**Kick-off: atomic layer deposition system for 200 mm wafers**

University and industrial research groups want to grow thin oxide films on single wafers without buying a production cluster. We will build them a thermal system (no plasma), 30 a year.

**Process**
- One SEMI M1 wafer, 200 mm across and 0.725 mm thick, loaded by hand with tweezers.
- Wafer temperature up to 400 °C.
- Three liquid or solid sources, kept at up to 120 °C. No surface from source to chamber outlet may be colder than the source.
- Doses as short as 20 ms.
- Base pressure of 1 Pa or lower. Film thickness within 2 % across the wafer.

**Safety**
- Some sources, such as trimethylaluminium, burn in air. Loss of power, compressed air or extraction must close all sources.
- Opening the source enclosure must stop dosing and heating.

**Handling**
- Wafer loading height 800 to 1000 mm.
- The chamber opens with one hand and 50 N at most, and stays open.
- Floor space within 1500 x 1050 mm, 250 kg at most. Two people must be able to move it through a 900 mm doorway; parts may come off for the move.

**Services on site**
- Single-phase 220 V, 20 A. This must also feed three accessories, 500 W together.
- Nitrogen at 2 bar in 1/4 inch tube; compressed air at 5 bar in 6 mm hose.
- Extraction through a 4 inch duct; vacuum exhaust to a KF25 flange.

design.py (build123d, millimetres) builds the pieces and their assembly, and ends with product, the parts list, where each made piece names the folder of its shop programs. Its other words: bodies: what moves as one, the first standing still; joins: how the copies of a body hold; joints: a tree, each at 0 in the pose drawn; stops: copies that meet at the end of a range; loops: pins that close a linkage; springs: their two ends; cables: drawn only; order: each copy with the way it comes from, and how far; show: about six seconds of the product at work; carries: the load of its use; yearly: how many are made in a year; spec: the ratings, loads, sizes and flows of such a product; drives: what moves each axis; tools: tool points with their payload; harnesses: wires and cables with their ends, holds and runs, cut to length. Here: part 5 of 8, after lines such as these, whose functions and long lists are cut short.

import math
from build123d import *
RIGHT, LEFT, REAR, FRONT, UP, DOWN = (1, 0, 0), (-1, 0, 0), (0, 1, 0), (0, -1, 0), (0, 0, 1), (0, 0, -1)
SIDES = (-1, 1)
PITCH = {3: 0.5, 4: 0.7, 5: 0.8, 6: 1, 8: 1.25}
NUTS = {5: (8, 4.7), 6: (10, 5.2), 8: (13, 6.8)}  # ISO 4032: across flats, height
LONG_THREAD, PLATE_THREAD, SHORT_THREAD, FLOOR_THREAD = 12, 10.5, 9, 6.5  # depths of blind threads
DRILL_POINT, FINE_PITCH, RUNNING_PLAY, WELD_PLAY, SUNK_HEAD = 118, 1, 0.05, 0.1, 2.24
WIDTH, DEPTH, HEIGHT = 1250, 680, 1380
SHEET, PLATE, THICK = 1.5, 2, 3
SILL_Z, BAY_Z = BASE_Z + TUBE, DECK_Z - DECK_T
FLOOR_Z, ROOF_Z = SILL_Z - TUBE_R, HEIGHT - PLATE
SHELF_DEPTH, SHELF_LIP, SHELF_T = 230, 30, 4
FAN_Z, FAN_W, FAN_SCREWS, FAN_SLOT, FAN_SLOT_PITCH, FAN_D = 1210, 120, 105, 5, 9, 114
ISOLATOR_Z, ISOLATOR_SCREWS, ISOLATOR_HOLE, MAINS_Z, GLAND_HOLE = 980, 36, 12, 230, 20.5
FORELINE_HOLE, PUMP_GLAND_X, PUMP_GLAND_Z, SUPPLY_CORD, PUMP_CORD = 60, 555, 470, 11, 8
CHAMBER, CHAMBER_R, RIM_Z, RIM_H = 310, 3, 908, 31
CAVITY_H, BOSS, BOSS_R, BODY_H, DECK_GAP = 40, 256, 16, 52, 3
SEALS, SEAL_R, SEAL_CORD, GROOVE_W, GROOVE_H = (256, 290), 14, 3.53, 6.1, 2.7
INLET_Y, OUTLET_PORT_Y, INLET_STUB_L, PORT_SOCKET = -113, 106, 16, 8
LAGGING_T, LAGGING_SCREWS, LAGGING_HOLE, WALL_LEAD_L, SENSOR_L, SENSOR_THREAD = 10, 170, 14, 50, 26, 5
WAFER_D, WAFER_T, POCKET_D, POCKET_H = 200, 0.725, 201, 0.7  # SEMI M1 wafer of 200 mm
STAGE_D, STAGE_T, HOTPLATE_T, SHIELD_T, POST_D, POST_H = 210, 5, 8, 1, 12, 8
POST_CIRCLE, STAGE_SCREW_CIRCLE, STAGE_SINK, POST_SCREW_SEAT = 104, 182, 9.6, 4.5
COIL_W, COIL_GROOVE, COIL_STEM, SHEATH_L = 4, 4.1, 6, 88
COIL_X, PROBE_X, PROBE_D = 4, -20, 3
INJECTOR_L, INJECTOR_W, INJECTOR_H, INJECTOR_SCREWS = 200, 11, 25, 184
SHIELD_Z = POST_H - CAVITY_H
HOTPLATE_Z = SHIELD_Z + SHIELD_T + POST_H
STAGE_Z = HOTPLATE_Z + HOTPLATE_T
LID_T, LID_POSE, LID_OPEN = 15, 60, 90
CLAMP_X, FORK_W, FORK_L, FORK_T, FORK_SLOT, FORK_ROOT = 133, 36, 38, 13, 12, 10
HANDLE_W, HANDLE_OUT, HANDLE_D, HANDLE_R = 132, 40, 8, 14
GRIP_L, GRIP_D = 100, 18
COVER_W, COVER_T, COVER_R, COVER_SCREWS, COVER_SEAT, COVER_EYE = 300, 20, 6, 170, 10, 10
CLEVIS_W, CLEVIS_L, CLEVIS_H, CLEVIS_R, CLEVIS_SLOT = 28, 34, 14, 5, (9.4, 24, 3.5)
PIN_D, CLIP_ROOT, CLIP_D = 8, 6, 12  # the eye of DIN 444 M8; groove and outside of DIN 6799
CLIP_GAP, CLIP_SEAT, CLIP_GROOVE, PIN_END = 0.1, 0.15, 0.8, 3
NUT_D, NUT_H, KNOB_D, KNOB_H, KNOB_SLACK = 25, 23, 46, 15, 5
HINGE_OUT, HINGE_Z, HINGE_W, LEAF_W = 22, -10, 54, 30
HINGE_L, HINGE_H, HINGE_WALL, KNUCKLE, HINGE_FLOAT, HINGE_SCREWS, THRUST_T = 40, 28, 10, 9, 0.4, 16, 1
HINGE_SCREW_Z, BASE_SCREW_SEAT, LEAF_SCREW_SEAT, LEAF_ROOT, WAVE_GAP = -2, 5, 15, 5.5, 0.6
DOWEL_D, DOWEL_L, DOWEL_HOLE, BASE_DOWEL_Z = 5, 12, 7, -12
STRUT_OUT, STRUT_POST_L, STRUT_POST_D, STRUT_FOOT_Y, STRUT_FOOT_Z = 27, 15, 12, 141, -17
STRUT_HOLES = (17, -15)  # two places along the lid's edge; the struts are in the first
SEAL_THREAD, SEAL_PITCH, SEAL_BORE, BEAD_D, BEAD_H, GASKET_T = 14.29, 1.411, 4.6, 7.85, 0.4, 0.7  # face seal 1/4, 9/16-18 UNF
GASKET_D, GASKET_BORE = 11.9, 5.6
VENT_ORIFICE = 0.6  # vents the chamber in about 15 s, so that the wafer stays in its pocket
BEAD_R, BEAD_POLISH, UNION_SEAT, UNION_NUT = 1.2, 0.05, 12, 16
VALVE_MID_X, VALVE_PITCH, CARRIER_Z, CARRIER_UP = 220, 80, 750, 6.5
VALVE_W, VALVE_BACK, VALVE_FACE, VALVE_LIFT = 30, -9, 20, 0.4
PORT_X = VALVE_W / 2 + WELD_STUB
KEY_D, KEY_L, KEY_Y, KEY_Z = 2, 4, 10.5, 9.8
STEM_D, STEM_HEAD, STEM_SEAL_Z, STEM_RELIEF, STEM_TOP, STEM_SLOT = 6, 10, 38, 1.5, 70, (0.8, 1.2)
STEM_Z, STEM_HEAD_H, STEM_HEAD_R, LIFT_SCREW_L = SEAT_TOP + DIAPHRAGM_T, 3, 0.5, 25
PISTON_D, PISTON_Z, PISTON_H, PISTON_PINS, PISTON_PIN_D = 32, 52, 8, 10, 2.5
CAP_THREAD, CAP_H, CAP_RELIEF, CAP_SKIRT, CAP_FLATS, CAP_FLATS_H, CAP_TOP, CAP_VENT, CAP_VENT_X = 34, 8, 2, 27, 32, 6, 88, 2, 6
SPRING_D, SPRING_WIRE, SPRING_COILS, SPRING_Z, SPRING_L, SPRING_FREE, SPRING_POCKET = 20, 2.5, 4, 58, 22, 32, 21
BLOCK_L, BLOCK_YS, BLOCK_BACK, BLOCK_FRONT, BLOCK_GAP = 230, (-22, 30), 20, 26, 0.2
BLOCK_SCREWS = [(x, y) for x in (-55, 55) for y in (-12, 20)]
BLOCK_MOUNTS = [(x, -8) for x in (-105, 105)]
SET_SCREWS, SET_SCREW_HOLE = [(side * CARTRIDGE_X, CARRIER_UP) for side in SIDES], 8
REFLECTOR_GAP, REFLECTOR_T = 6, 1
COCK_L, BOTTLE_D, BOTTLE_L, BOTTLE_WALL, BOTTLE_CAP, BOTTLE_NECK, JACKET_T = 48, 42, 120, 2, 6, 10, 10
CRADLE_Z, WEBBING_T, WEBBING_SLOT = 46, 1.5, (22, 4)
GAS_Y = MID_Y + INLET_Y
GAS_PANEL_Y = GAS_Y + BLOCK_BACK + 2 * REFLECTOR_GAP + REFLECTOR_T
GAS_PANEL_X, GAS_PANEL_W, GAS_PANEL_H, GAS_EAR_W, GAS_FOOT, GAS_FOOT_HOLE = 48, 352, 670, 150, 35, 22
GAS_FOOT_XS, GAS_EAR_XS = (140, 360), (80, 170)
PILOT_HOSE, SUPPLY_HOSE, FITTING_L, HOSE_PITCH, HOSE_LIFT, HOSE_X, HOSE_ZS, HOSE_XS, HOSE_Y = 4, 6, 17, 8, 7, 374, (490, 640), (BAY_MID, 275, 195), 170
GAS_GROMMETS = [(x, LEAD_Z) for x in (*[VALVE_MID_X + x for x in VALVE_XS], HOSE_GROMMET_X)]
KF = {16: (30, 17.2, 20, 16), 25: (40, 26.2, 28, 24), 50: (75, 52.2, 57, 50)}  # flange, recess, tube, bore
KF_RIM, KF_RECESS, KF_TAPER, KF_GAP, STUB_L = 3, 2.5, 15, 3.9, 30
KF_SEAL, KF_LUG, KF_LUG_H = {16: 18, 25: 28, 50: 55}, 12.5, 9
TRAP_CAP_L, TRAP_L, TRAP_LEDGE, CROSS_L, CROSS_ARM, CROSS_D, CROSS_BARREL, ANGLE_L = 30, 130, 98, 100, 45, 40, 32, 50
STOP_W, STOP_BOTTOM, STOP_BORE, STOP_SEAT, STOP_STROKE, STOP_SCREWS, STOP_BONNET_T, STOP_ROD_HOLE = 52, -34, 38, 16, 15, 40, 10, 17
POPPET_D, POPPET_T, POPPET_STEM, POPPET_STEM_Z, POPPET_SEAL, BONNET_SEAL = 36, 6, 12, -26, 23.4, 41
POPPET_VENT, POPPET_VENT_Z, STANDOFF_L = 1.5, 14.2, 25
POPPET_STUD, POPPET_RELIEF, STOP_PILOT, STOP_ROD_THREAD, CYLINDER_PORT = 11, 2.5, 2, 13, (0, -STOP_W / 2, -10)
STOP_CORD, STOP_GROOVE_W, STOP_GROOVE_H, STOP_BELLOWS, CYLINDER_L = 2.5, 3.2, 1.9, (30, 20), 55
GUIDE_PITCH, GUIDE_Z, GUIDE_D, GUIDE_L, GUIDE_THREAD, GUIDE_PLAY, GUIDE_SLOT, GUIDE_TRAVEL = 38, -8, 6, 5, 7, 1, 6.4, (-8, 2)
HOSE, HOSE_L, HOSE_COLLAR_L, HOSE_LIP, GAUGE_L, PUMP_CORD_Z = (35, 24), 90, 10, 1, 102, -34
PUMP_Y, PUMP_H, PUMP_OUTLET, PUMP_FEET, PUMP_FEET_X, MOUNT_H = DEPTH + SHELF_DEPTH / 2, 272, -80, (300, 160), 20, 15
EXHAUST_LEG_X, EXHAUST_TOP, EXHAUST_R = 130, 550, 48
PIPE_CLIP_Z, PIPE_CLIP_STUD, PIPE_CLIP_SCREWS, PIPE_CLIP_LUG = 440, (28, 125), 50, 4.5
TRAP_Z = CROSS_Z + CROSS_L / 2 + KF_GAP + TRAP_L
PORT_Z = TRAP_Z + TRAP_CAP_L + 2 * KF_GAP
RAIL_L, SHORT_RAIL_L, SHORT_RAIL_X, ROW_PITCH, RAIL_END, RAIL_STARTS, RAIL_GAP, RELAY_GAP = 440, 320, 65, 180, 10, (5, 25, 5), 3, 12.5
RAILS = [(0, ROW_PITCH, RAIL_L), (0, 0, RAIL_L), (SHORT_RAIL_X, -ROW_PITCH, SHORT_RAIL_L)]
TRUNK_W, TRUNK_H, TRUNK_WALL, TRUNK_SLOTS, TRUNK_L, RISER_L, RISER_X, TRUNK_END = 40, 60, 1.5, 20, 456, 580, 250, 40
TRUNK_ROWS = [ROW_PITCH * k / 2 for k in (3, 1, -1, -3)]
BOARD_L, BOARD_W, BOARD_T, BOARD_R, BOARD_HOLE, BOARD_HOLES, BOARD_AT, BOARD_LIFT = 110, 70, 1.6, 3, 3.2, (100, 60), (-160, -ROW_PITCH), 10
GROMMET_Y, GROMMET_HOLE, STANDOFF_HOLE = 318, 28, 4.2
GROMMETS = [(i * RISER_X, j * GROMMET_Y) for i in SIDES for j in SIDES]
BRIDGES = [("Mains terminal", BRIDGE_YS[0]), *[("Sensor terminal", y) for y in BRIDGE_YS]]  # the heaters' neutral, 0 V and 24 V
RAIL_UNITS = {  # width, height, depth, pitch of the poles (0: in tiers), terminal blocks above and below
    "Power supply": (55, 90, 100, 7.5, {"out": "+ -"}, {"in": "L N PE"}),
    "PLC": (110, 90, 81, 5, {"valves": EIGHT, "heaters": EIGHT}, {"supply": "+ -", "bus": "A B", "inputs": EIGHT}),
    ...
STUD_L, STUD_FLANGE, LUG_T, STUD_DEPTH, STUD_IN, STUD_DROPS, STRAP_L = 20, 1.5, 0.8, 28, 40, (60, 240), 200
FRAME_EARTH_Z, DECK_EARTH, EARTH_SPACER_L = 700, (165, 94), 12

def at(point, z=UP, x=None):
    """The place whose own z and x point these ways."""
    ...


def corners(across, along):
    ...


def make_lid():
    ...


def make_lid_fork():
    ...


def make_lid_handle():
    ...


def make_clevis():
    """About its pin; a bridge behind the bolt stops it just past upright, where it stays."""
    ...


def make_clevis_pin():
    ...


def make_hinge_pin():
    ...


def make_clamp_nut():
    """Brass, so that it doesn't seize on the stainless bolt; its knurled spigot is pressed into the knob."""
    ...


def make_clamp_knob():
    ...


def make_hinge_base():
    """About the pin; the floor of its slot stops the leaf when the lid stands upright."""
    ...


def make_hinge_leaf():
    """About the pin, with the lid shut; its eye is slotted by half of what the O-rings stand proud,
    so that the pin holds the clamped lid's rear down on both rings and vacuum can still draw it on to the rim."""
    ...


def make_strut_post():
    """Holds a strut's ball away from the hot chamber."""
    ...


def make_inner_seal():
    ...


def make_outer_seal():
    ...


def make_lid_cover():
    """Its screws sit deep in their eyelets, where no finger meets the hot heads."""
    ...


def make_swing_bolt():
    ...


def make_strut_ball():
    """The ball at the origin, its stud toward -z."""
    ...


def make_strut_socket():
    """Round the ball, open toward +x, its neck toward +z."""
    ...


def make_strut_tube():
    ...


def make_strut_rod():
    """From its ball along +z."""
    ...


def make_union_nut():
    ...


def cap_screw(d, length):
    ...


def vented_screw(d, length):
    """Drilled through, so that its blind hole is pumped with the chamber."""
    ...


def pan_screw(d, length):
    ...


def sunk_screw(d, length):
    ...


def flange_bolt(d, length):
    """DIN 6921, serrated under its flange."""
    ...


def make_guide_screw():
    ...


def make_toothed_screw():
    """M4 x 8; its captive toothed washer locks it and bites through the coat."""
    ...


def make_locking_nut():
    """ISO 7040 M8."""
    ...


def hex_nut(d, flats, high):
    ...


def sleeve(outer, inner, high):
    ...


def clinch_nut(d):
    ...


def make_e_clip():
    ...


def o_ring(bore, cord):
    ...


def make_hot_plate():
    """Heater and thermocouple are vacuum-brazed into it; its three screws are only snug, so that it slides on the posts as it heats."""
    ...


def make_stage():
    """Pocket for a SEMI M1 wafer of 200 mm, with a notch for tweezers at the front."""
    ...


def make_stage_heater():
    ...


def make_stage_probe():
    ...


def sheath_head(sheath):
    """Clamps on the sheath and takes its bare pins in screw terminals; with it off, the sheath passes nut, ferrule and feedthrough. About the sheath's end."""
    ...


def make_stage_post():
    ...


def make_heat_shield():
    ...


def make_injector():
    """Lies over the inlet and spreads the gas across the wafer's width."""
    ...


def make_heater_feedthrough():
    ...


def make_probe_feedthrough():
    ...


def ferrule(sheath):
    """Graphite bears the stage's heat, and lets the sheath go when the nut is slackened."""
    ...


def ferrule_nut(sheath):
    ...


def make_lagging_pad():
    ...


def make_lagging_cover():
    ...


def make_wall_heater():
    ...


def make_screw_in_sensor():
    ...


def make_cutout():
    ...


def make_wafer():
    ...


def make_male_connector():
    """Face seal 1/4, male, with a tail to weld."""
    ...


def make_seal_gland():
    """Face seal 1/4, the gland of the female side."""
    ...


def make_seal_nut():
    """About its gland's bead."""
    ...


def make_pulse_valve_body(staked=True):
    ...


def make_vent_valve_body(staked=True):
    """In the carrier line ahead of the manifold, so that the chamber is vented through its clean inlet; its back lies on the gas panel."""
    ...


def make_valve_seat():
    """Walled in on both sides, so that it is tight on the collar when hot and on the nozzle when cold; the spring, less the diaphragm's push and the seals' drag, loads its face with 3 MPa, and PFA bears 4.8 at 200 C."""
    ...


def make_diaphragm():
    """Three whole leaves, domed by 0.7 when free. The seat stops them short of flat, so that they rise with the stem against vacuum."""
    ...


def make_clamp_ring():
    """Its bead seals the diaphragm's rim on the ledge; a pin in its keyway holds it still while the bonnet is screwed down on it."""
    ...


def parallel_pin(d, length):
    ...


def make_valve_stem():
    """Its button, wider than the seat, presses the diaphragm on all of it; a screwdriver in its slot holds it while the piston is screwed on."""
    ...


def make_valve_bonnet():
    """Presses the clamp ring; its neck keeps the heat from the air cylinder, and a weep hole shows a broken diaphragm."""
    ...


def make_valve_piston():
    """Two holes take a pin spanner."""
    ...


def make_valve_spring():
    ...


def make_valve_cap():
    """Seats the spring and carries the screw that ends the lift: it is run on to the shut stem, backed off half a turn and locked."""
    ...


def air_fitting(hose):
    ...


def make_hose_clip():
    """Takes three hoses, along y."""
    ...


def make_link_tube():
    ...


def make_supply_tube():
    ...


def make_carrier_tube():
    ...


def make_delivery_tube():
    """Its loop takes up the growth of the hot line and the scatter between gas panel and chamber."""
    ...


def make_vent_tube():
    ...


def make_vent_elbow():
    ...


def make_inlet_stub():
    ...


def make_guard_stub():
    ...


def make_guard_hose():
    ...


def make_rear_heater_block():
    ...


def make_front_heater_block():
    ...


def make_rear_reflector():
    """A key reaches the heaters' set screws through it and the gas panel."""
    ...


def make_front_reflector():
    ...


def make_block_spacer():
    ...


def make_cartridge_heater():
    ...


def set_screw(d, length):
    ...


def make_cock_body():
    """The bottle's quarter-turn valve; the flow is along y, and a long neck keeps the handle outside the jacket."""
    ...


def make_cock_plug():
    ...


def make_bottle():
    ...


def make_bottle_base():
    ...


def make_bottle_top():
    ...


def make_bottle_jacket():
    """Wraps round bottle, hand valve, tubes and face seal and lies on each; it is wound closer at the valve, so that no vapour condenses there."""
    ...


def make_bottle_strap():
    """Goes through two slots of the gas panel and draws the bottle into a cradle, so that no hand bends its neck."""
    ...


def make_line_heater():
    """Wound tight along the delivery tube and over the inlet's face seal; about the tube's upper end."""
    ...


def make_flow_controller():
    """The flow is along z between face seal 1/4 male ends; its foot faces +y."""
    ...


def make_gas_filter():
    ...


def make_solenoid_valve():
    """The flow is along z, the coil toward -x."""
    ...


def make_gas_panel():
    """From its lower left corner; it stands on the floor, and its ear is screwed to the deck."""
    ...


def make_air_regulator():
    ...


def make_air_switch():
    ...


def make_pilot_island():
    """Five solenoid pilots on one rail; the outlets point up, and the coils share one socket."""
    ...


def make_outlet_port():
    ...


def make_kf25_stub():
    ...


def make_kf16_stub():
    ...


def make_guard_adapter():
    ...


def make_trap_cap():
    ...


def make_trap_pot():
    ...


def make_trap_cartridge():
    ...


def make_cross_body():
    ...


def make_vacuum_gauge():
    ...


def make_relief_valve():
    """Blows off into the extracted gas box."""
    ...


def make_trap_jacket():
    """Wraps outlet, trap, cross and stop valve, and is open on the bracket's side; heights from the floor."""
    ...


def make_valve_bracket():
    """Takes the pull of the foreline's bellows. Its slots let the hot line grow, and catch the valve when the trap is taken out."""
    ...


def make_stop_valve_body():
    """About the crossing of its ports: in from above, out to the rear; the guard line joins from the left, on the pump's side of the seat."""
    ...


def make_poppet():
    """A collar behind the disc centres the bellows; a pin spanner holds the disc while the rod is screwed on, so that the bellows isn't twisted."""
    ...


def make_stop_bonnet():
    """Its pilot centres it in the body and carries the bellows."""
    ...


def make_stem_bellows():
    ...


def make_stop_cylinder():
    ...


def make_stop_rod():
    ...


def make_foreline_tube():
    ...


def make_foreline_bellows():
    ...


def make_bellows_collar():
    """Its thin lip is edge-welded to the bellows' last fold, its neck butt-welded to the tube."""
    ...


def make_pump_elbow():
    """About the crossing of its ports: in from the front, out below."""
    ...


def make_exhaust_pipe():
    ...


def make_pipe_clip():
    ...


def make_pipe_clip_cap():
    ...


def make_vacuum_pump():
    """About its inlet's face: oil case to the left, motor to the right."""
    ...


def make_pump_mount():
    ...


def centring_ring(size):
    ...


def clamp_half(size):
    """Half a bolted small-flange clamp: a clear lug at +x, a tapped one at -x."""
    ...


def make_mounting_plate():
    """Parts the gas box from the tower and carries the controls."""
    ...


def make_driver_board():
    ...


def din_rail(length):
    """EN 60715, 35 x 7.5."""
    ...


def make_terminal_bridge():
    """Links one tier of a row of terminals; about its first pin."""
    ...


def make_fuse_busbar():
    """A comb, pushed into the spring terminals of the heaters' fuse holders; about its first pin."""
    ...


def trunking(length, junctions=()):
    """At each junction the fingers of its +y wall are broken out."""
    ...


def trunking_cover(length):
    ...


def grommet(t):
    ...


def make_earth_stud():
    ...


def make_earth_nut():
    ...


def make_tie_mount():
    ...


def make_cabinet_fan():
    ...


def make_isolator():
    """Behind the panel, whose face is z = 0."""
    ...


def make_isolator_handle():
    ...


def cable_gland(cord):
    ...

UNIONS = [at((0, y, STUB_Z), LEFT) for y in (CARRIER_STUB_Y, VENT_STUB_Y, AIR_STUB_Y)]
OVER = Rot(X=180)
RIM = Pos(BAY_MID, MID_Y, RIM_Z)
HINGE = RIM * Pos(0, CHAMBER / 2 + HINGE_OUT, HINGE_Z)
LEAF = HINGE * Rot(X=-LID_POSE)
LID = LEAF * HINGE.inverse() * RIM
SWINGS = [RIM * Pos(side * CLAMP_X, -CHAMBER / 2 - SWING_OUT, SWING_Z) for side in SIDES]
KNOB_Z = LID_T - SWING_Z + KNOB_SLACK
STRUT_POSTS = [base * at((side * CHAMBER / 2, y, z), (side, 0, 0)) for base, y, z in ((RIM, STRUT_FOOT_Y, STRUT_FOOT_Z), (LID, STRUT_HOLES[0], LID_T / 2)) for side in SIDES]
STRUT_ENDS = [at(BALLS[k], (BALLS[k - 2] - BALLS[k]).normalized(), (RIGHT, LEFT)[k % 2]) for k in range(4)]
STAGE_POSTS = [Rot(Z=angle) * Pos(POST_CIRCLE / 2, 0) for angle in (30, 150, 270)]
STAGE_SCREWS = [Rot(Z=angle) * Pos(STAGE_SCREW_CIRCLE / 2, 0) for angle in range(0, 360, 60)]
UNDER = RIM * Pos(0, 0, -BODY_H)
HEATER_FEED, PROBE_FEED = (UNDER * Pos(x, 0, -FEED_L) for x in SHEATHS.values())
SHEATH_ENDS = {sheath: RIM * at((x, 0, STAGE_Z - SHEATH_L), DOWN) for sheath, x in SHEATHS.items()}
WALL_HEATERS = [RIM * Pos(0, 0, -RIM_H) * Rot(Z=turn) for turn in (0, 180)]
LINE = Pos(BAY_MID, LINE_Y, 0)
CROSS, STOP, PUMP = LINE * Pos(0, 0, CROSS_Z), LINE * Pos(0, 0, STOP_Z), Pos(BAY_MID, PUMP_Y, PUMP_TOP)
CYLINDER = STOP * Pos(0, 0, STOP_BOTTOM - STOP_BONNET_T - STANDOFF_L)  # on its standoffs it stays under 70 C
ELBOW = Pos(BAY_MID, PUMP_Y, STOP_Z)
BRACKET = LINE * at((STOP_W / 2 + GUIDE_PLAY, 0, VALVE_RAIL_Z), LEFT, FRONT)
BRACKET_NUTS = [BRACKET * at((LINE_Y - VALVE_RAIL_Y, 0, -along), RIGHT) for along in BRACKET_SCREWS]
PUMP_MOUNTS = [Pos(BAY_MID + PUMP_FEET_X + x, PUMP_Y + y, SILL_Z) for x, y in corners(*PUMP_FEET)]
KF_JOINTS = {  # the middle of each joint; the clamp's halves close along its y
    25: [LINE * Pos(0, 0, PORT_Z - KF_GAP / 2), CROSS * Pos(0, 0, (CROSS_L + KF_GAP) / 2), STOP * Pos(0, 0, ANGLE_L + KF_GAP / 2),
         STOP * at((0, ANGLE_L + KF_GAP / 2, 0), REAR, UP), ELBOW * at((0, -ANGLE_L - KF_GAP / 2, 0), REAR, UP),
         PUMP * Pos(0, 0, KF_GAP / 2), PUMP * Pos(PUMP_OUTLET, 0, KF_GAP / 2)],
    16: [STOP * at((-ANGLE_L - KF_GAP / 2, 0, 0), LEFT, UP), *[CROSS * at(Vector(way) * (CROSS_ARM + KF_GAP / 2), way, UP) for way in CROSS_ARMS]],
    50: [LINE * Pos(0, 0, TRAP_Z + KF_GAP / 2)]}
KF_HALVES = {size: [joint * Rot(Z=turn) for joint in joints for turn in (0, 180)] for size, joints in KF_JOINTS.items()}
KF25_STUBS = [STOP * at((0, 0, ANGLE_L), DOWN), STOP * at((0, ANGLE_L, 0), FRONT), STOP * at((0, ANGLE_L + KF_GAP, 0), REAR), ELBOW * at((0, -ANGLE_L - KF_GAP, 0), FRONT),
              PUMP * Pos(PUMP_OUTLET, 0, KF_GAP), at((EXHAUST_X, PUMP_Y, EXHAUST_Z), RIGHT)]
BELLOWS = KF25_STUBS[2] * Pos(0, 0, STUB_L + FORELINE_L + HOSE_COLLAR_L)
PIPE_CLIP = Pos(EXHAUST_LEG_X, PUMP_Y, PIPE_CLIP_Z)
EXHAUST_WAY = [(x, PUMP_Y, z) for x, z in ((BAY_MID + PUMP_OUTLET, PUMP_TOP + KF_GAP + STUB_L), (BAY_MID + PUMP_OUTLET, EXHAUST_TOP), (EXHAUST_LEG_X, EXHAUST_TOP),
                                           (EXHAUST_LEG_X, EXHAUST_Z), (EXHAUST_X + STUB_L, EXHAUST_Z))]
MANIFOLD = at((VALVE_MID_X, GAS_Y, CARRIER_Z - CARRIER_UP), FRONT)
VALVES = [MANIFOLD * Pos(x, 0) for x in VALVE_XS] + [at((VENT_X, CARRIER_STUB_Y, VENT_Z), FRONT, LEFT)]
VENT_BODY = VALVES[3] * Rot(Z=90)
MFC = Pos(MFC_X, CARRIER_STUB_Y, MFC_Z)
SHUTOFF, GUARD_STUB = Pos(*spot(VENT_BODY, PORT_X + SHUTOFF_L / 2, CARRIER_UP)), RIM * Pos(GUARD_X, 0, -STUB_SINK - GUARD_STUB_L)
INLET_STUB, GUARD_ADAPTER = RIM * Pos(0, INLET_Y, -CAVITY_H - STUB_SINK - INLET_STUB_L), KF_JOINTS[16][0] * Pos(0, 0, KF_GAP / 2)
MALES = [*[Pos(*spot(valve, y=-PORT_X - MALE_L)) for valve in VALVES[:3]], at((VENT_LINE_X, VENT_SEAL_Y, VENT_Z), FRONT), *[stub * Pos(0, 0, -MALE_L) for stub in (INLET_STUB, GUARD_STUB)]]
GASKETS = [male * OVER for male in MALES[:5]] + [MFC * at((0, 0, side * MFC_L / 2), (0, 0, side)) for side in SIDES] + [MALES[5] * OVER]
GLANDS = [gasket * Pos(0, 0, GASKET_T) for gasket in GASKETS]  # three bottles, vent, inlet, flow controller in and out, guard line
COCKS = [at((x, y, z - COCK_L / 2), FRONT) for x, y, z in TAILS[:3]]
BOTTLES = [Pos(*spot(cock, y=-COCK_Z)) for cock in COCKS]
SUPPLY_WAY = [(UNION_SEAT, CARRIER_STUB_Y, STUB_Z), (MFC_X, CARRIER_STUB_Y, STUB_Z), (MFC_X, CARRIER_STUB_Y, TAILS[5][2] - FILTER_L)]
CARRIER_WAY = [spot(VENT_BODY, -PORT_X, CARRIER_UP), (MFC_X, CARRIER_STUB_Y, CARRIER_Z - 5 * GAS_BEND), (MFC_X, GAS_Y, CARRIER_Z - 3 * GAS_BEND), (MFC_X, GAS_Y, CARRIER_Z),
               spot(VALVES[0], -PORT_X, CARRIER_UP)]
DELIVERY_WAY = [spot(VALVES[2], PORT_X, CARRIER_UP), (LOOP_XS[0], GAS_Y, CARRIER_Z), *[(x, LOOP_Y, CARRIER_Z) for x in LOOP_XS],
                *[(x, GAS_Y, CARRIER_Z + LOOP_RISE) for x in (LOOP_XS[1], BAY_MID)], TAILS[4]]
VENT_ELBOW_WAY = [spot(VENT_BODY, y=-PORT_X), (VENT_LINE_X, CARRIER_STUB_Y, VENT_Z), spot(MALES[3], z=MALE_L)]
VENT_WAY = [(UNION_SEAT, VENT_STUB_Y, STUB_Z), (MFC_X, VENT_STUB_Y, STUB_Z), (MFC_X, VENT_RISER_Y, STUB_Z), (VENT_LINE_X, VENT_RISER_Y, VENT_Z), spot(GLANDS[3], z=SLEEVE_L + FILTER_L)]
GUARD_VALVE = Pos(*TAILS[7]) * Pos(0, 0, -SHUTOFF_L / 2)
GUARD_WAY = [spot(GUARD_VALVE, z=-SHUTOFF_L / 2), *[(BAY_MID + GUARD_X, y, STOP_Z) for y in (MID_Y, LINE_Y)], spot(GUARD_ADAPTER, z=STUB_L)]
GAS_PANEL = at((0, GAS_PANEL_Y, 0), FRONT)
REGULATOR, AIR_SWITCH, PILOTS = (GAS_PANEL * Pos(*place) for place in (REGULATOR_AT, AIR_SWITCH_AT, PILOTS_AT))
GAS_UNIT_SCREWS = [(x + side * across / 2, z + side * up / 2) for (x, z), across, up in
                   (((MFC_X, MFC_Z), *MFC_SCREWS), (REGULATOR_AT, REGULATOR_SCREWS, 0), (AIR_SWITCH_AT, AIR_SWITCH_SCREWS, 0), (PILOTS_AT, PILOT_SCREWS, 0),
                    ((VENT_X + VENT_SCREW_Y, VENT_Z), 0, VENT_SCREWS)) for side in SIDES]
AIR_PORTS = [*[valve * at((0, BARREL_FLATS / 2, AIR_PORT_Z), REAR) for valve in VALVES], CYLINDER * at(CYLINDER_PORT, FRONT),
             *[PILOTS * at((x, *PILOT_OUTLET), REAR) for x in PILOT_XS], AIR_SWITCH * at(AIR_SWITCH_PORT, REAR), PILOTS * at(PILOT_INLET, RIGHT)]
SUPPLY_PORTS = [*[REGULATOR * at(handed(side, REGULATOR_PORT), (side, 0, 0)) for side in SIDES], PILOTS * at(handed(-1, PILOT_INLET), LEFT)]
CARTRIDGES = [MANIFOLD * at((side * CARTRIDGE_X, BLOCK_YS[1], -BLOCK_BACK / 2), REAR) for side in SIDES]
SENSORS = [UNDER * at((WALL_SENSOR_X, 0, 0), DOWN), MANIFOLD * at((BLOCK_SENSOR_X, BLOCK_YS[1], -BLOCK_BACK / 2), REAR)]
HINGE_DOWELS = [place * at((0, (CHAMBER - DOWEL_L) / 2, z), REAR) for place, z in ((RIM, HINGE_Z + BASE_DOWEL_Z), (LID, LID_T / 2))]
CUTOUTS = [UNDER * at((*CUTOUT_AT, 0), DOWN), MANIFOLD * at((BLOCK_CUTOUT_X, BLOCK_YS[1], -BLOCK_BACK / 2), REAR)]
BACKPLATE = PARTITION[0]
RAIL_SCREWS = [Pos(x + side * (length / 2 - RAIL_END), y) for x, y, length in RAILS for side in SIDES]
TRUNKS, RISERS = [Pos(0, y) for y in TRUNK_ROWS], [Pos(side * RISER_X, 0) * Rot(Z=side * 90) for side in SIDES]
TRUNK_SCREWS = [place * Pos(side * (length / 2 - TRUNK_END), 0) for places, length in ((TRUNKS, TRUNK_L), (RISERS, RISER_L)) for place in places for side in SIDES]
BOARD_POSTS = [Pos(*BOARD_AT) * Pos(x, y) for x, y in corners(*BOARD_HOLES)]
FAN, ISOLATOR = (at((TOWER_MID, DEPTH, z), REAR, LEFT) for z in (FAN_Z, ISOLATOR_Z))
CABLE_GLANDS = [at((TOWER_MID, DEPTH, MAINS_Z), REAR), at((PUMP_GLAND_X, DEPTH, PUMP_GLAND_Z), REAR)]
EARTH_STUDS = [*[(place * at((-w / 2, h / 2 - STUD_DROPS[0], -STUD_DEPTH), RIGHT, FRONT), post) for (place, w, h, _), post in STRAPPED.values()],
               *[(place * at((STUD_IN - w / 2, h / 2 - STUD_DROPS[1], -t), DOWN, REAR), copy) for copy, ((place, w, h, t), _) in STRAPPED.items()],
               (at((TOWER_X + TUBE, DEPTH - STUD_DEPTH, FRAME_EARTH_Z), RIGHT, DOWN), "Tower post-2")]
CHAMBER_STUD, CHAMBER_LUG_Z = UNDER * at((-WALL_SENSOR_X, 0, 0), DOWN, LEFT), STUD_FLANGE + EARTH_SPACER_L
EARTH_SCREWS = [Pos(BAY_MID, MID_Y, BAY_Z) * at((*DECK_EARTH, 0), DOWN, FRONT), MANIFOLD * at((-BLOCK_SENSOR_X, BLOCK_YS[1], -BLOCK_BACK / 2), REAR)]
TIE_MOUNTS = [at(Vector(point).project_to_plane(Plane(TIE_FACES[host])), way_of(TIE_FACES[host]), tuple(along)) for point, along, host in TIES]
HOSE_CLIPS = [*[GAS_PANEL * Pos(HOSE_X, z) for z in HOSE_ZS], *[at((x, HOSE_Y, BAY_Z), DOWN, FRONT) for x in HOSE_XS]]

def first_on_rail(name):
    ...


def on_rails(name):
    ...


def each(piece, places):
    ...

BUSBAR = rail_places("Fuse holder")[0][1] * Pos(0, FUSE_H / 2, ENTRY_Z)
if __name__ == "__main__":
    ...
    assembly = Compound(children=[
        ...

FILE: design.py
        RIM * Pos(0, 0, SEAL_CORD / 2 - GROOVE_H) * make_inner_seal(),  # Inner seal-1
        RIM * Pos(0, 0, SEAL_CORD / 2 - GROOVE_H) * make_outer_seal(),  # Outer seal-1
        LID * make_lid(),  # Lid-1
        *each(make_lid_fork(), [LID * Pos(side * CLAMP_X, -CHAMBER / 2, LID_T) for side in SIDES]),  # Lid fork
        LID * Pos(0, -CHAMBER / 2, LID_T / 2) * make_lid_handle(),  # Lid handle-1
        LID * Pos(0, -CHAMBER / 2, LID_T / 2) * at((-GRIP_L / 2, -HANDLE_OUT, 0), RIGHT) * sleeve(GRIP_D, HANDLE_D, GRIP_L),  # Lid grip-1
        LID * Pos(0, 0, LID_T) * make_lid_cover(),  # Lid cover-1
        *each(pan_screw(4, 16), [LID * Pos(x, y, LID_T + COVER_SEAT) for x, y in corners(COVER_SCREWS, COVER_SCREWS)]),  # Lid cover screw
        HINGE * make_hinge_base(),  # Hinge base-1
        *each(cap_screw(5, 16), [HINGE * at((side * HINGE_SCREWS / 2, BASE_SCREW_SEAT - HINGE_OUT, HINGE_SCREW_Z), REAR) for side in SIDES]),  # Hinge base screw
        LEAF * make_hinge_leaf(),  # Hinge leaf-1
        *each(cap_screw(6, 25), [LID * at((side * HINGE_SCREWS / 2, CHAMBER / 2 + LEAF_SCREW_SEAT, LID_T / 2), REAR) for side in SIDES]),  # Hinge leaf screw
        *each(parallel_pin(DOWEL_D, DOWEL_L), HINGE_DOWELS),  # Hinge dowel
        HINGE * at((0, 0, 0), RIGHT) * make_hinge_pin(),  # Hinge pin-1
        *each(sleeve(16, PIN_D + 0.1, THRUST_T), [HINGE * at((side * LEAF_W / 2, 0, 0), (side, 0, 0)) for side in SIDES]),  # Thrust washer
        *each(sleeve(16, 8.4, 0.5), [HINGE * at((side * (LEAF_W / 2 + THRUST_T), 0, 0), (side, 0, 0)) for side in SIDES]),  # Wave washer
        *each(make_e_clip(), [HINGE * at((side * (HINGE_W / 2 + CLIP_SEAT), 0, 0), (side, 0, 0), FRONT) for side in SIDES]),  # Hinge clip
        *each(make_strut_post(), STRUT_POSTS),  # Strut post
        *each(make_strut_ball(), [post * Pos(0, 0, STRUT_OUT) for post in STRUT_POSTS]),  # Strut ball
        *each(make_strut_socket(), STRUT_ENDS),  # Strut socket
        *each(make_strut_tube(), STRUT_ENDS[:2]),  # Strut tube
        *each(make_strut_rod(), STRUT_ENDS[2:]),  # Strut rod
        *each(make_clevis(), SWINGS),  # Clevis
        *each(make_clevis_pin(), [swing * at((0, 0, 0), RIGHT) for swing in SWINGS]),  # Clevis pin
        *each(make_e_clip(), [swing * at((side * (CLEVIS_W / 2 + CLIP_SEAT), 0, 0), (side, 0, 0), REAR) for swing in SWINGS for side in SIDES]),  # Clevis clip
        *each(make_swing_bolt(), SWINGS),  # Swing bolt
        *each(make_clamp_nut(), [swing * Pos(0, 0, KNOB_Z) for swing in SWINGS]),  # Clamp nut
        *each(make_clamp_knob(), [swing * Pos(0, 0, KNOB_Z + NUT_H) for swing in SWINGS]),  # Clamp knob

        *each(make_stage_post(), [RIM * post * Pos(0, 0, z) for z in (-CAVITY_H, SHIELD_Z + SHIELD_T) for post in STAGE_POSTS]),  # Stage post
        RIM * Pos(0, 0, SHIELD_Z) * make_heat_shield(),  # Heat shield-1
        RIM * Pos(0, 0, HOTPLATE_Z) * make_hot_plate(),  # Hot plate-1
        *each(vented_screw(4, 25), [RIM * post * Pos(0, 0, STAGE_Z - POST_SCREW_SEAT) for post in STAGE_POSTS]),  # Post screw
        RIM * Pos(0, 0, STAGE_Z) * make_stage_heater(),  # Stage heater-1
        RIM * Pos(PROBE_X, 0, STAGE_Z) * make_stage_probe(),  # Stage probe-1
        RIM * Pos(0, 0, STAGE_Z) * make_stage(),  # Stage-1
        *each(sunk_screw(4, 10), [RIM * place * Pos(0, 0, STAGE_Z + STAGE_T - POCKET_H - (STAGE_SINK - 4 * SUNK_HEAD) / 2) for place in STAGE_SCREWS]),  # Stage screw
        RIM * Pos(0, 0, STAGE_Z + STAGE_T - POCKET_H) * make_wafer(),  # Wafer-1
        RIM * Pos(0, INLET_Y, -CAVITY_H) * make_injector(),  # Injector-1
        *each(vented_screw(4, 30), [RIM * Pos(side * INJECTOR_SCREWS / 2, INLET_Y, INJECTOR_H - CAVITY_H) for side in SIDES]),  # Injector screw
        HEATER_FEED * make_heater_feedthrough(),  # Heater feedthrough-1
        HEATER_FEED * ferrule(COIL_STEM),  # Heater ferrule-1
        HEATER_FEED * ferrule_nut(COIL_STEM),  # Heater nut-1
        PROBE_FEED * make_probe_feedthrough(),  # Probe feedthrough-1
        PROBE_FEED * ferrule(PROBE_D),  # Probe ferrule-1
        PROBE_FEED * ferrule_nut(PROBE_D),  # Probe nut-1
        SHEATH_ENDS[COIL_STEM] * sheath_head(COIL_STEM),  # Heater terminal head-1
        SHEATH_ENDS[PROBE_D] * sheath_head(PROBE_D),  # Probe terminal head-1
        *each(make_wall_heater(), WALL_HEATERS),  # Wall heater
        *each(make_screw_in_sensor(), SENSORS),  # Screw-in sensor
        CUTOUTS[0] * make_cutout(),  # Wall cut-out-1
        CUTOUTS[1] * make_cutout(),  # Manifold cut-out-1
        UNDER * make_lagging_pad(),  # Lagging pad-1
        *each(sleeve(7, 4.3, LAGGING_T), [UNDER * Pos(x, y, -LAGGING_T) for x, y in corners(LAGGING_SCREWS, LAGGING_SCREWS)]),  # Lagging spacer
        UNDER * Pos(0, 0, -LAGGING_T) * make_lagging_cover(),  # Lagging cover-1
        *each(pan_screw(4, 16), [UNDER * at((x, y, -LAGGING_T - SHEET), DOWN) for x, y in corners(LAGGING_SCREWS, LAGGING_SCREWS)]),  # Lagging screw

        GAS_PANEL * Pos(GAS_PANEL_X, FLOOR_Z) * make_gas_panel(),  # Gas panel-1
        *each(clinch_nut(6), [at((x, GAS_PANEL_Y + GAS_FOOT_HOLE, FLOOR_Z - PLATE), DOWN) for x in GAS_FOOT_XS]),  # Floor nut
        *each(cap_screw(6, 12), [at((x, GAS_PANEL_Y + GAS_FOOT_HOLE, z), way) for xs, z, way in ((GAS_FOOT_XS, FLOOR_Z + THICK, UP), (GAS_EAR_XS, BAY_Z - THICK, DOWN)) for x in xs]),  # Gas panel screw
        *each(make_pulse_valve_body(), VALVES[:3]),  # Pulse valve body
        VENT_BODY * make_vent_valve_body(),  # Vent valve body-1
        *each(make_valve_seat(), VALVES),  # Valve seat
        *each(make_valve_stem(), VALVES),  # Valve stem
        *each(make_diaphragm(), VALVES),  # Diaphragm
        *each(make_clamp_ring(), [*VALVES[:3], VENT_BODY]),  # Clamp ring
        *each(parallel_pin(KEY_D, KEY_L), [valve * at((0, KEY_Y, KEY_Z), REAR) for valve in (*VALVES[:3], VENT_BODY)]),  # Ring pin
        *each(o_ring(3.5, 1.5), [valve * Pos(0, 0, STEM_SEAL_Z) for valve in VALVES]),  # Stem seal
        *each(make_valve_bonnet(), VALVES),  # Valve bonnet
        *each(make_valve_piston(), VALVES),  # Valve piston
        *each(o_ring(28.5, 2), [valve * Pos(0, 0, PISTON_Z + PISTON_H / 2) for valve in VALVES]),  # Piston seal
        *each(make_valve_spring(), [valve * Pos(0, 0, SPRING_Z) for valve in VALVES]),  # Valve spring
        *each(make_valve_cap(), VALVES),  # Valve cap
        *each(set_screw(5, LIFT_SCREW_L), [valve * Pos(0, 0, STEM_TOP + VALVE_LIFT + LIFT_SCREW_L) for valve in VALVES]),  # Lift screw
        *each(hex_nut(5, *NUTS[5]), [valve * Pos(0, 0, CAP_TOP) for valve in VALVES]),  # Lift nut
        *each(make_link_tube(), [valve * at((PORT_X, CARRIER_UP, 0), RIGHT) for valve in VALVES[:2]]),  # Link tube
        Pos(*SUPPLY_WAY[0]) * make_supply_tube(),  # Supply tube-1
        Pos(*CARRIER_WAY[0]) * make_carrier_tube(),  # Carrier tube-1
        Pos(*DELIVERY_WAY[0]) * make_delivery_tube(),  # Delivery tube-1
        Pos(*VENT_WAY[0]) * make_vent_tube(),  # Vent tube-1
        Pos(*VENT_ELBOW_WAY[0]) * make_vent_elbow(),  # Vent elbow-1
        INLET_STUB * make_inlet_stub(),  # Inlet stub-1
        GUARD_STUB * make_guard_stub(),  # Guard stub-1
        Pos(*GUARD_WAY[0]) * make_guard_hose(),  # Guard hose-1
        *each(make_male_connector(), MALES),  # Male connector
        *each(sleeve(GASKET_D, GASKET_BORE, GASKET_T), GASKETS[:3] + GASKETS[4:]),  # Seal gasket
        GASKETS[3] * sleeve(GASKET_D, VENT_ORIFICE, GASKET_T),  # Vent restrictor-1
        *each(make_seal_gland(), GLANDS),  # Seal gland
        *each(make_seal_nut(), GLANDS),  # Seal nut
        *each(make_union_nut(), [union * Pos(0, 0, -UNION_NUT) * OVER for union in UNIONS[:2]]),  # Union nut
        *each(make_gas_filter(), [Pos(*SUPPLY_WAY[-1]), at(VENT_WAY[-1], FRONT)]),  # Gas filter
        SHUTOFF * make_solenoid_valve(),  # Carrier valve-1
        GUARD_VALVE * make_solenoid_valve(),  # Guard valve-1
        MFC * make_flow_controller(),  # Flow controller-1
        MANIFOLD * make_rear_heater_block(),  # Rear heater block-1
        MANIFOLD * make_front_heater_block(),  # Front heater block-1
        *each(cap_screw(5, 35), [MANIFOLD * Pos(x, y, BLOCK_FRONT) for x, y in BLOCK_SCREWS]),  # Block screw
        *each(make_cartridge_heater(), CARTRIDGES),  # Cartridge heater
        *each(set_screw(4, 6), [MANIFOLD * at((x, y, 0.02 - BLOCK_BACK), DOWN) for x, y in SET_SCREWS]),  # Set screw
        *each(make_block_spacer(), [MANIFOLD * Pos(x, y, z) for z in (GAS_Y - GAS_PANEL_Y, -BLOCK_BACK - REFLECTOR_GAP, BLOCK_FRONT) for x, y in BLOCK_MOUNTS]),  # Block spacer
        MANIFOLD * Pos(0, 0, -BLOCK_BACK - REFLECTOR_GAP - REFLECTOR_T) * make_rear_reflector(),  # Rear reflector-1
        MANIFOLD * Pos(0, 0, BLOCK_FRONT + REFLECTOR_GAP) * make_front_reflector(),  # Front reflector-1
        *each(cap_screw(5, 16), [MANIFOLD * Pos(x, y, BLOCK_FRONT + REFLECTOR_GAP + REFLECTOR_T) for x, y in BLOCK_MOUNTS]),  # Reflector screw
        *each(cap_screw(5, 25), [MANIFOLD * at((x, y, GAS_Y - GAS_PANEL_Y - THICK), DOWN) for x, y in BLOCK_MOUNTS]),  # Manifold screw
        Pos(*DELIVERY_WAY[-1]) * make_line_heater(),  # Line heater-1
        *each(make_cock_body(), COCKS),  # Cock body
        *each(make_cock_plug(), COCKS),  # Cock plug
        *each(make_bottle(), BOTTLES),  # Bottle
        *each(make_bottle_base(), [bottle * OVER for bottle in BOTTLES]),  # Bottle base
        *each(make_bottle_top(), [bottle * Pos(0, 0, BOTTLE_L) for bottle in BOTTLES]),  # Bottle top
        *each(make_bottle_jacket(), BOTTLES),  # Bottle jacket
        *each(make_bottle_strap(), [bottle * Pos(0, 0, CRADLE_Z) for bottle in BOTTLES]),  # Bottle strap
        REGULATOR * make_air_regulator(),  # Air regulator-1
        AIR_SWITCH * make_air_switch(),  # Air switch-1
        PILOTS * make_pilot_island(),  # Pilot island-1
        *each(air_fitting(PILOT_HOSE), AIR_PORTS),  # Air fitting
        *each(air_fitting(SUPPLY_HOSE), SUPPLY_PORTS),  # Supply fitting
        *each(make_hose_clip(), HOSE_CLIPS),  # Hose clip
        *each(grommet(THICK), [GAS_PANEL * Pos(*place) for place in GAS_GROMMETS]),  # Gas panel grommet
        *each(pan_screw(4, 10), [GAS_PANEL * at((x, z, -THICK), DOWN) for x, z in GAS_UNIT_SCREWS]),  # Gas unit screw

        LINE * Pos(0, 0, PORT_Z) * make_outlet_port(),  # Outlet port-1
        LINE * Pos(0, 0, TRAP_Z + KF_GAP) * make_trap_cap(),  # Trap cap-1
        LINE * at((0, 0, TRAP_Z), DOWN) * make_trap_pot(),  # Trap pot-1
        LINE * Pos(0, 0, TRAP_Z - TRAP_LEDGE) * make_trap_cartridge(),  # Trap cartridge-1
        CROSS * make_cross_body(),  # Cross body-1
        *each(make_kf16_stub(), [place * Pos(0, 0, -KF_GAP / 2) * OVER for place in KF_JOINTS[16]]),  # KF16 stub
        GUARD_ADAPTER * make_guard_adapter(),  # Guard adapter-1
        CROSS * at((CROSS_ARM + KF_GAP, 0, 0), RIGHT) * make_vacuum_gauge(),  # Vacuum gauge-1
        CROSS * at((0, CROSS_ARM + KF_GAP, 0), REAR) * make_relief_valve(),  # Relief valve-1
        LINE * make_trap_jacket(),  # Trap jacket-1
        STOP * make_stop_valve_body(),  # Stop valve body-1
        *each(make_kf25_stub(), KF25_STUBS),  # KF25 stub
        STOP * make_poppet(),  # Poppet-1
        STOP * Pos(0, 0, STOP_SEAT - GROOVE_H / 2) * o_ring(POPPET_SEAL, SEAL_CORD),  # Poppet seal-1
        STOP * Pos(0, 0, STOP_BOTTOM + STOP_PILOT) * make_stem_bellows(),  # Stem bellows-1
        STOP * Pos(0, 0, STOP_BOTTOM) * make_stop_bonnet(),  # Stop bonnet-1
        STOP * Pos(0, 0, STOP_BOTTOM - STOP_GROOVE_H / 2) * o_ring(BONNET_SEAL, STOP_CORD),  # Bonnet seal-1
        CYLINDER * make_stop_cylinder(),  # Stop cylinder-1
        STOP * Pos(0, 0, POPPET_STEM_Z) * make_stop_rod(),  # Stop rod-1
        *each(sleeve(8, 5.3, STANDOFF_L), [CYLINDER * Pos(x, y) for x, y in corners(STOP_SCREWS, STOP_SCREWS)]),  # Cylinder standoff
        *each(cap_screw(5, 100), [CYLINDER * at((x, y, -CYLINDER_L), DOWN) for x, y in corners(STOP_SCREWS, STOP_SCREWS)]),  # Cylinder screw
        BRACKET * make_valve_bracket(),  # Valve bracket-1
        *each(flange_bolt(5, 10), [nut * Pos(0, 0, THICK) for nut in BRACKET_NUTS]),  # Bracket bolt
        *each(make_guide_screw(), [STOP * at((STOP_W / 2, side * GUIDE_PITCH / 2, GUIDE_Z), RIGHT) for side in SIDES]),  # Guide screw
        KF25_STUBS[2] * Pos(0, 0, STUB_L) * make_foreline_tube(),  # Foreline tube-1
        BELLOWS * make_foreline_bellows(),  # Foreline bellows-1
        *each(make_bellows_collar(), [BELLOWS * OVER, BELLOWS * Pos(0, 0, HOSE_L)]),  # Bellows collar
        ELBOW * make_pump_elbow(),  # Pump elbow-1
        PUMP * make_vacuum_pump(),  # Vacuum pump-1
        *each(make_pump_mount(), PUMP_MOUNTS),  # Pump mount
        *each(flange_bolt(8, 12), [mount * at((0, 0, -SHELF_T), DOWN) for mount in PUMP_MOUNTS]),  # Mount bolt
        *each(make_locking_nut(), [mount * Pos(0, 0, MOUNT_H + 8) for mount in PUMP_MOUNTS]),  # Mount nut
        Pos(*EXHAUST_WAY[0]) * make_exhaust_pipe(),  # Exhaust pipe-1
        PIPE_CLIP * make_pipe_clip(),  # Pipe clip-1
        PIPE_CLIP * make_pipe_clip_cap(),  # Pipe clip cap-1
        *each(pan_screw(5, 10), [PIPE_CLIP * at((side * PIPE_CLIP_SCREWS / 2, PIPE_CLIP_LUG, 0), REAR) for side in SIDES]),  # Pipe clip screw
        at((EXHAUST_LEG_X, DEPTH, PIPE_CLIP_Z), REAR) * hex_nut(6, *NUTS[6]),  # Pipe clip nut-1

        at((EXHAUST_LEG_X, DEPTH - SHEET, PIPE_CLIP_Z), FRONT) * clinch_nut(6),  # Rear panel nut-1
        *each(centring_ring(16), KF_JOINTS[16]),  # KF16 ring
        *each(o_ring(KF_SEAL[16], 5), KF_JOINTS[16]),  # KF16 seal
        *each(clamp_half(16), KF_HALVES[16]),  # KF16 clamp
        *each(cap_screw(5, 16), [half * at((KF[16][0] / 2 + KF_LUG, KF_LUG_H, 0), REAR) for half in KF_HALVES[16]]),  # KF16 screw
        *each(centring_ring(25), KF_JOINTS[25]),  # KF25 ring
        *each(o_ring(KF_SEAL[25], 5), KF_JOINTS[25]),  # KF25 seal
        *each(clamp_half(25), KF_HALVES[25]),  # KF25 clamp
        *each(cap_screw(5, 16), [half * at((KF[25][0] / 2 + KF_LUG, KF_LUG_H, 0), REAR) for half in KF_HALVES[25]]),  # KF25 screw
        *each(centring_ring(50), KF_JOINTS[50]),  # KF50 ring
        *each(o_ring(KF_SEAL[50], 5), KF_JOINTS[50]),  # KF50 seal
        *each(clamp_half(50), KF_HALVES[50]),  # KF50 clamp
        *each(cap_screw(5, 16), [half * at((KF[50][0] / 2 + KF_LUG, KF_LUG_H, 0), REAR) for half in KF_HALVES[50]]),  # KF50 screw

        BACKPLATE * make_mounting_plate(),  # Mounting plate-1
        *each(din_rail(RAIL_L), [BACKPLATE * Pos(x, y) for x, y, _ in RAILS[:2]]),  # Device rail
        BACKPLATE * Pos(*RAILS[2][:2]) * din_rail(SHORT_RAIL_L),  # Short rail-1
        *each(pan_screw(4, 6), [BACKPLATE * place * Pos(0, 0, 1) for place in RAIL_SCREWS]),  # Rail screw
        *each(trunking(TRUNK_L), [BACKPLATE * place for place in TRUNKS]),  # Cross duct
        *each(trunking(RISER_L, TRUNK_ROWS), [BACKPLATE * place for place in RISERS]),  # Upright duct
        *each(trunking_cover(TRUNK_L), [BACKPLATE * place * Pos(0, 0, TRUNK_H) for place in TRUNKS]),  # Cross duct cover
        *each(trunking_cover(RISER_L), [BACKPLATE * place * Pos(0, 0, TRUNK_H) for place in RISERS]),  # Upright duct cover
        *each(pan_screw(4, 6), [BACKPLATE * place * Pos(0, 0, 1.5) for place in TRUNK_SCREWS]),  # Duct screw
        *on_rails("Power supply"),  # Power supply
        *on_rails("PLC"),  # PLC
        *on_rails("Thermocouple module"),  # Thermocouple module
        *on_rails("Analogue module"),  # Analogue module
        *on_rails("Solid-state relay"),  # Solid-state relay
        *on_rails("Temperature limiter"),  # Temperature limiter
        *on_rails("Fuse holder"),  # Fuse holder
        *on_rails("Contactor"),  # Contactor
        *on_rails("Circuit breaker"),  # Circuit breaker
        *on_rails("Motor breaker"),  # Motor breaker
        *on_rails("Distribution terminal"),  # Distribution terminal
        *on_rails("Mains terminal"),  # Mains terminal
        *on_rails("Sensor terminal"),  # Sensor terminal
        *on_rails("Earth terminal"),  # Earth terminal
        *each(make_terminal_bridge(), [first_on_rail(name) * Pos(0, y, RAIL_UNITS[name][2]) for name, y in BRIDGES]),  # Terminal bridge
        BACKPLATE * BUSBAR * make_fuse_busbar(),  # Fuse busbar-1
        *each(sleeve(STANDOFF_HOLE, 3, BOARD_LIFT), [BACKPLATE * place * Pos(0, 0, -PLATE) for place in BOARD_POSTS]),  # Board standoff
        BACKPLATE * Pos(*BOARD_AT, BOARD_LIFT - PLATE) * make_driver_board(),  # Driver board-1
        *each(pan_screw(3, 6), [BACKPLATE * place * Pos(0, 0, BOARD_LIFT - PLATE + BOARD_T) for place in BOARD_POSTS]),  # Board screw
        *each(grommet(PLATE), [BACKPLATE * Pos(*place) for place in GROMMETS]),  # Grommet
        *each(make_tie_mount(), TIE_MOUNTS),  # Tie mount
        *each(make_earth_stud(), [place for place, _ in EARTH_STUDS]),  # Earth stud
        *each(make_earth_nut(), [place * Pos(0, 0, STUD_FLANGE + LUG_T) for place, _ in EARTH_STUDS]),  # Earth nut
        CHAMBER_STUD * make_earth_stud(),  # Chamber earth stud-1
        CHAMBER_STUD * Pos(0, 0, STUD_FLANGE) * sleeve(10, 5.3, EARTH_SPACER_L),  # Chamber earth spacer-1
        CHAMBER_STUD * Pos(0, 0, CHAMBER_LUG_Z + LUG_T) * make_earth_nut(),  # Chamber earth nut-1
        *each(make_toothed_screw(), [place * Pos(0, 0, LUG_T) for place in EARTH_SCREWS]),  # Earth screw
        FAN * Pos(0, 0, -SHEET) * OVER * make_cabinet_fan(),  # Cabinet fan-1
        *each(pan_screw(4, 10), [FAN * Pos(x, y) for x, y in corners(FAN_SCREWS, FAN_SCREWS)]),  # Fan screw
        ISOLATOR * make_isolator(),  # Isolator-1
        ISOLATOR * make_isolator_handle(),  # Isolator handle-1
        *each(pan_screw(4, 10), [ISOLATOR * Pos(x, y) for x, y in corners(ISOLATOR_SCREWS, ISOLATOR_SCREWS)]),  # Isolator screw
        CABLE_GLANDS[0] * cable_gland(SUPPLY_CORD),  # Supply cable gland-1
        CABLE_GLANDS[1] * cable_gland(PUMP_CORD),  # Pump cable gland-1
        *each(hex_nut(20, 26, 5), [gland * Pos(0, 0, -SHEET) * OVER for gland in CABLE_GLANDS]),  # Cable gland nut
    ])


# The product
PURPLE, LIGHT_GREY, BRIGHT = "#4c4878 paint", "#e0e0e0 paint", "stainless steel"
S235, DC01, SS304, SS316L, AL6061 = "mild steel S235", "steel DC01", "stainless steel 304", "stainless steel 316L", "aluminium 6061-T6"
VALVE_NAMES = ("pulse valve 1", "pulse valve 2", "pulse valve 3", "vent valve")
VALVE_BODIES = ("Pulse valve body-1", "Pulse valve body-2", "Pulse valve body-3", "Vent valve body-1")
HANDS = ((1, "left"), (2, "right"))
FEED_NAMES = {"Heater": COIL_STEM, "Probe": PROBE_D}


def made(material, finish, *names, **more):
    return {name: {"folder": name.lower().replace(" ", "_"), "material": material, "finish": finish, **more} for name in names}


def bought(what, finish, material, grams, *threads, **more):
    return {"bought": what, "finish": finish, "material": material, "grams": grams, **({"threads": list(threads)} if threads else {}), **more}


def standard(what, *names, **more):
    return {name: {"bought": what, **more} for name in names}


def thread(male, d, start, way, length, pitch=None):
    return {"male": male, "d": d, "pitch": pitch or PITCH[d], "from": list(start), "to": [a + b * length for a, b in zip(start, way)]}


def some(name, *numbers):
    return [f"{name}-{k}" for k in numbers]


def run(name, last, first=1):
    return some(name, *range(first, last + 1))


def chain(kind, *copies):
    return [[a, b, kind] for a, b in zip(copies, copies[1:])]


def onto(kind, host, *copies):
    return [[copy, host, kind] for copy in copies]


def put(copies, way=None, travel=60):
    return {"put": [copies] if isinstance(copies, str) else copies, **({"from": list(way), "travel": travel} if way else {})}


def led(copies, *moves):
    return {**put(copies), "path": [list(move) for move in moves]}


def group(name, *steps):
    return {"group": name, "steps": list(steps)}


def joint(name, kind, on, place, axis, span=None, **more):
    return {"name": name, "type": kind, "on": on, "moves": name, "at": list(place), "axis": list(axis), **({"range": list(span)} if span else {}), **more}


STAINLESS = {"material": SS304, "finish": BRIGHT}
CASTER, STRUT = "swivel castor 65 mm with pedal brake, 100 kg", "gas spring 150 N, stroke 60, dynamically damped to 30 mm/s over the last 20 at both ends, FKM seals, with ball joints"
BUTT, LATCH_UNIT = "butt hinge 62 x 65", "swing-handle cam latch 34 x 150"
HMI, COCK, PUSH = "touchscreen 14 inch 24 V 18 W", "quarter-turn valve 1/4 inch, weld ends, long neck, 200 C", "latching push button 19 mm 24 V 3 A"
ACTUATOR, MAIN_SWITCH = "compact pneumatic cylinder 40 x 20 with long through rod, FKM seals 150 C, extended by a spring of 200 to 280 N", "rotary isolator switch 2-pole 230 V 32 A with earth terminal"
KF_RINGS = {size: f"KF{size} centring ring with O-ring FKM {bore} x 5" for size, bore in KF_SEAL.items()}
PIECES = {
    **made(S235, PURPLE, "Front sill", "Rear sill", "End sill", "Cross rail", "Hinge post", "Bay post", "Tower post", "Post cap", "Deck rail", "Top rail", "Bay floor",
           "Tower sheet", "Panel tab", "Fascia strip", "Door keeper", "Caster pad", "Sill sleeve", "Valve rail"),
    **made(DC01, LIGHT_GREY, "Left panel", "Vent panel", "Right panel", "Bay rear panel", "Tower rear panel", "Lower fascia", "Screen fascia", "Door", "Gas panel", "Service hatch"),
    **made(S235, LIGHT_GREY, "Pump shelf", "Duct spigot", "Door doubler"),
    **made(DC01, "#060608 paint", "Name strip"),
    **made("galvanised steel DX51D", "zinc steel", "Mounting plate"),
    **made(AL6061, "aluminium", "Deck", "Rear heater block", "Front heater block"),
    **made(SS304, BRIGHT, "Chamber", threads=[thread(False, 6, (side * CHAMBER / 2, STRUT_FOOT_Y, STRUT_FOOT_Z), (-side, 0, 0), LONG_THREAD) for side in SIDES]),
    **made(SS304, BRIGHT, "Lid", threads=[thread(False, 6, (side * CHAMBER / 2, STRUT_HOLES[0], LID_T / 2), (-side, 0, 0), LONG_THREAD) for side in SIDES]),
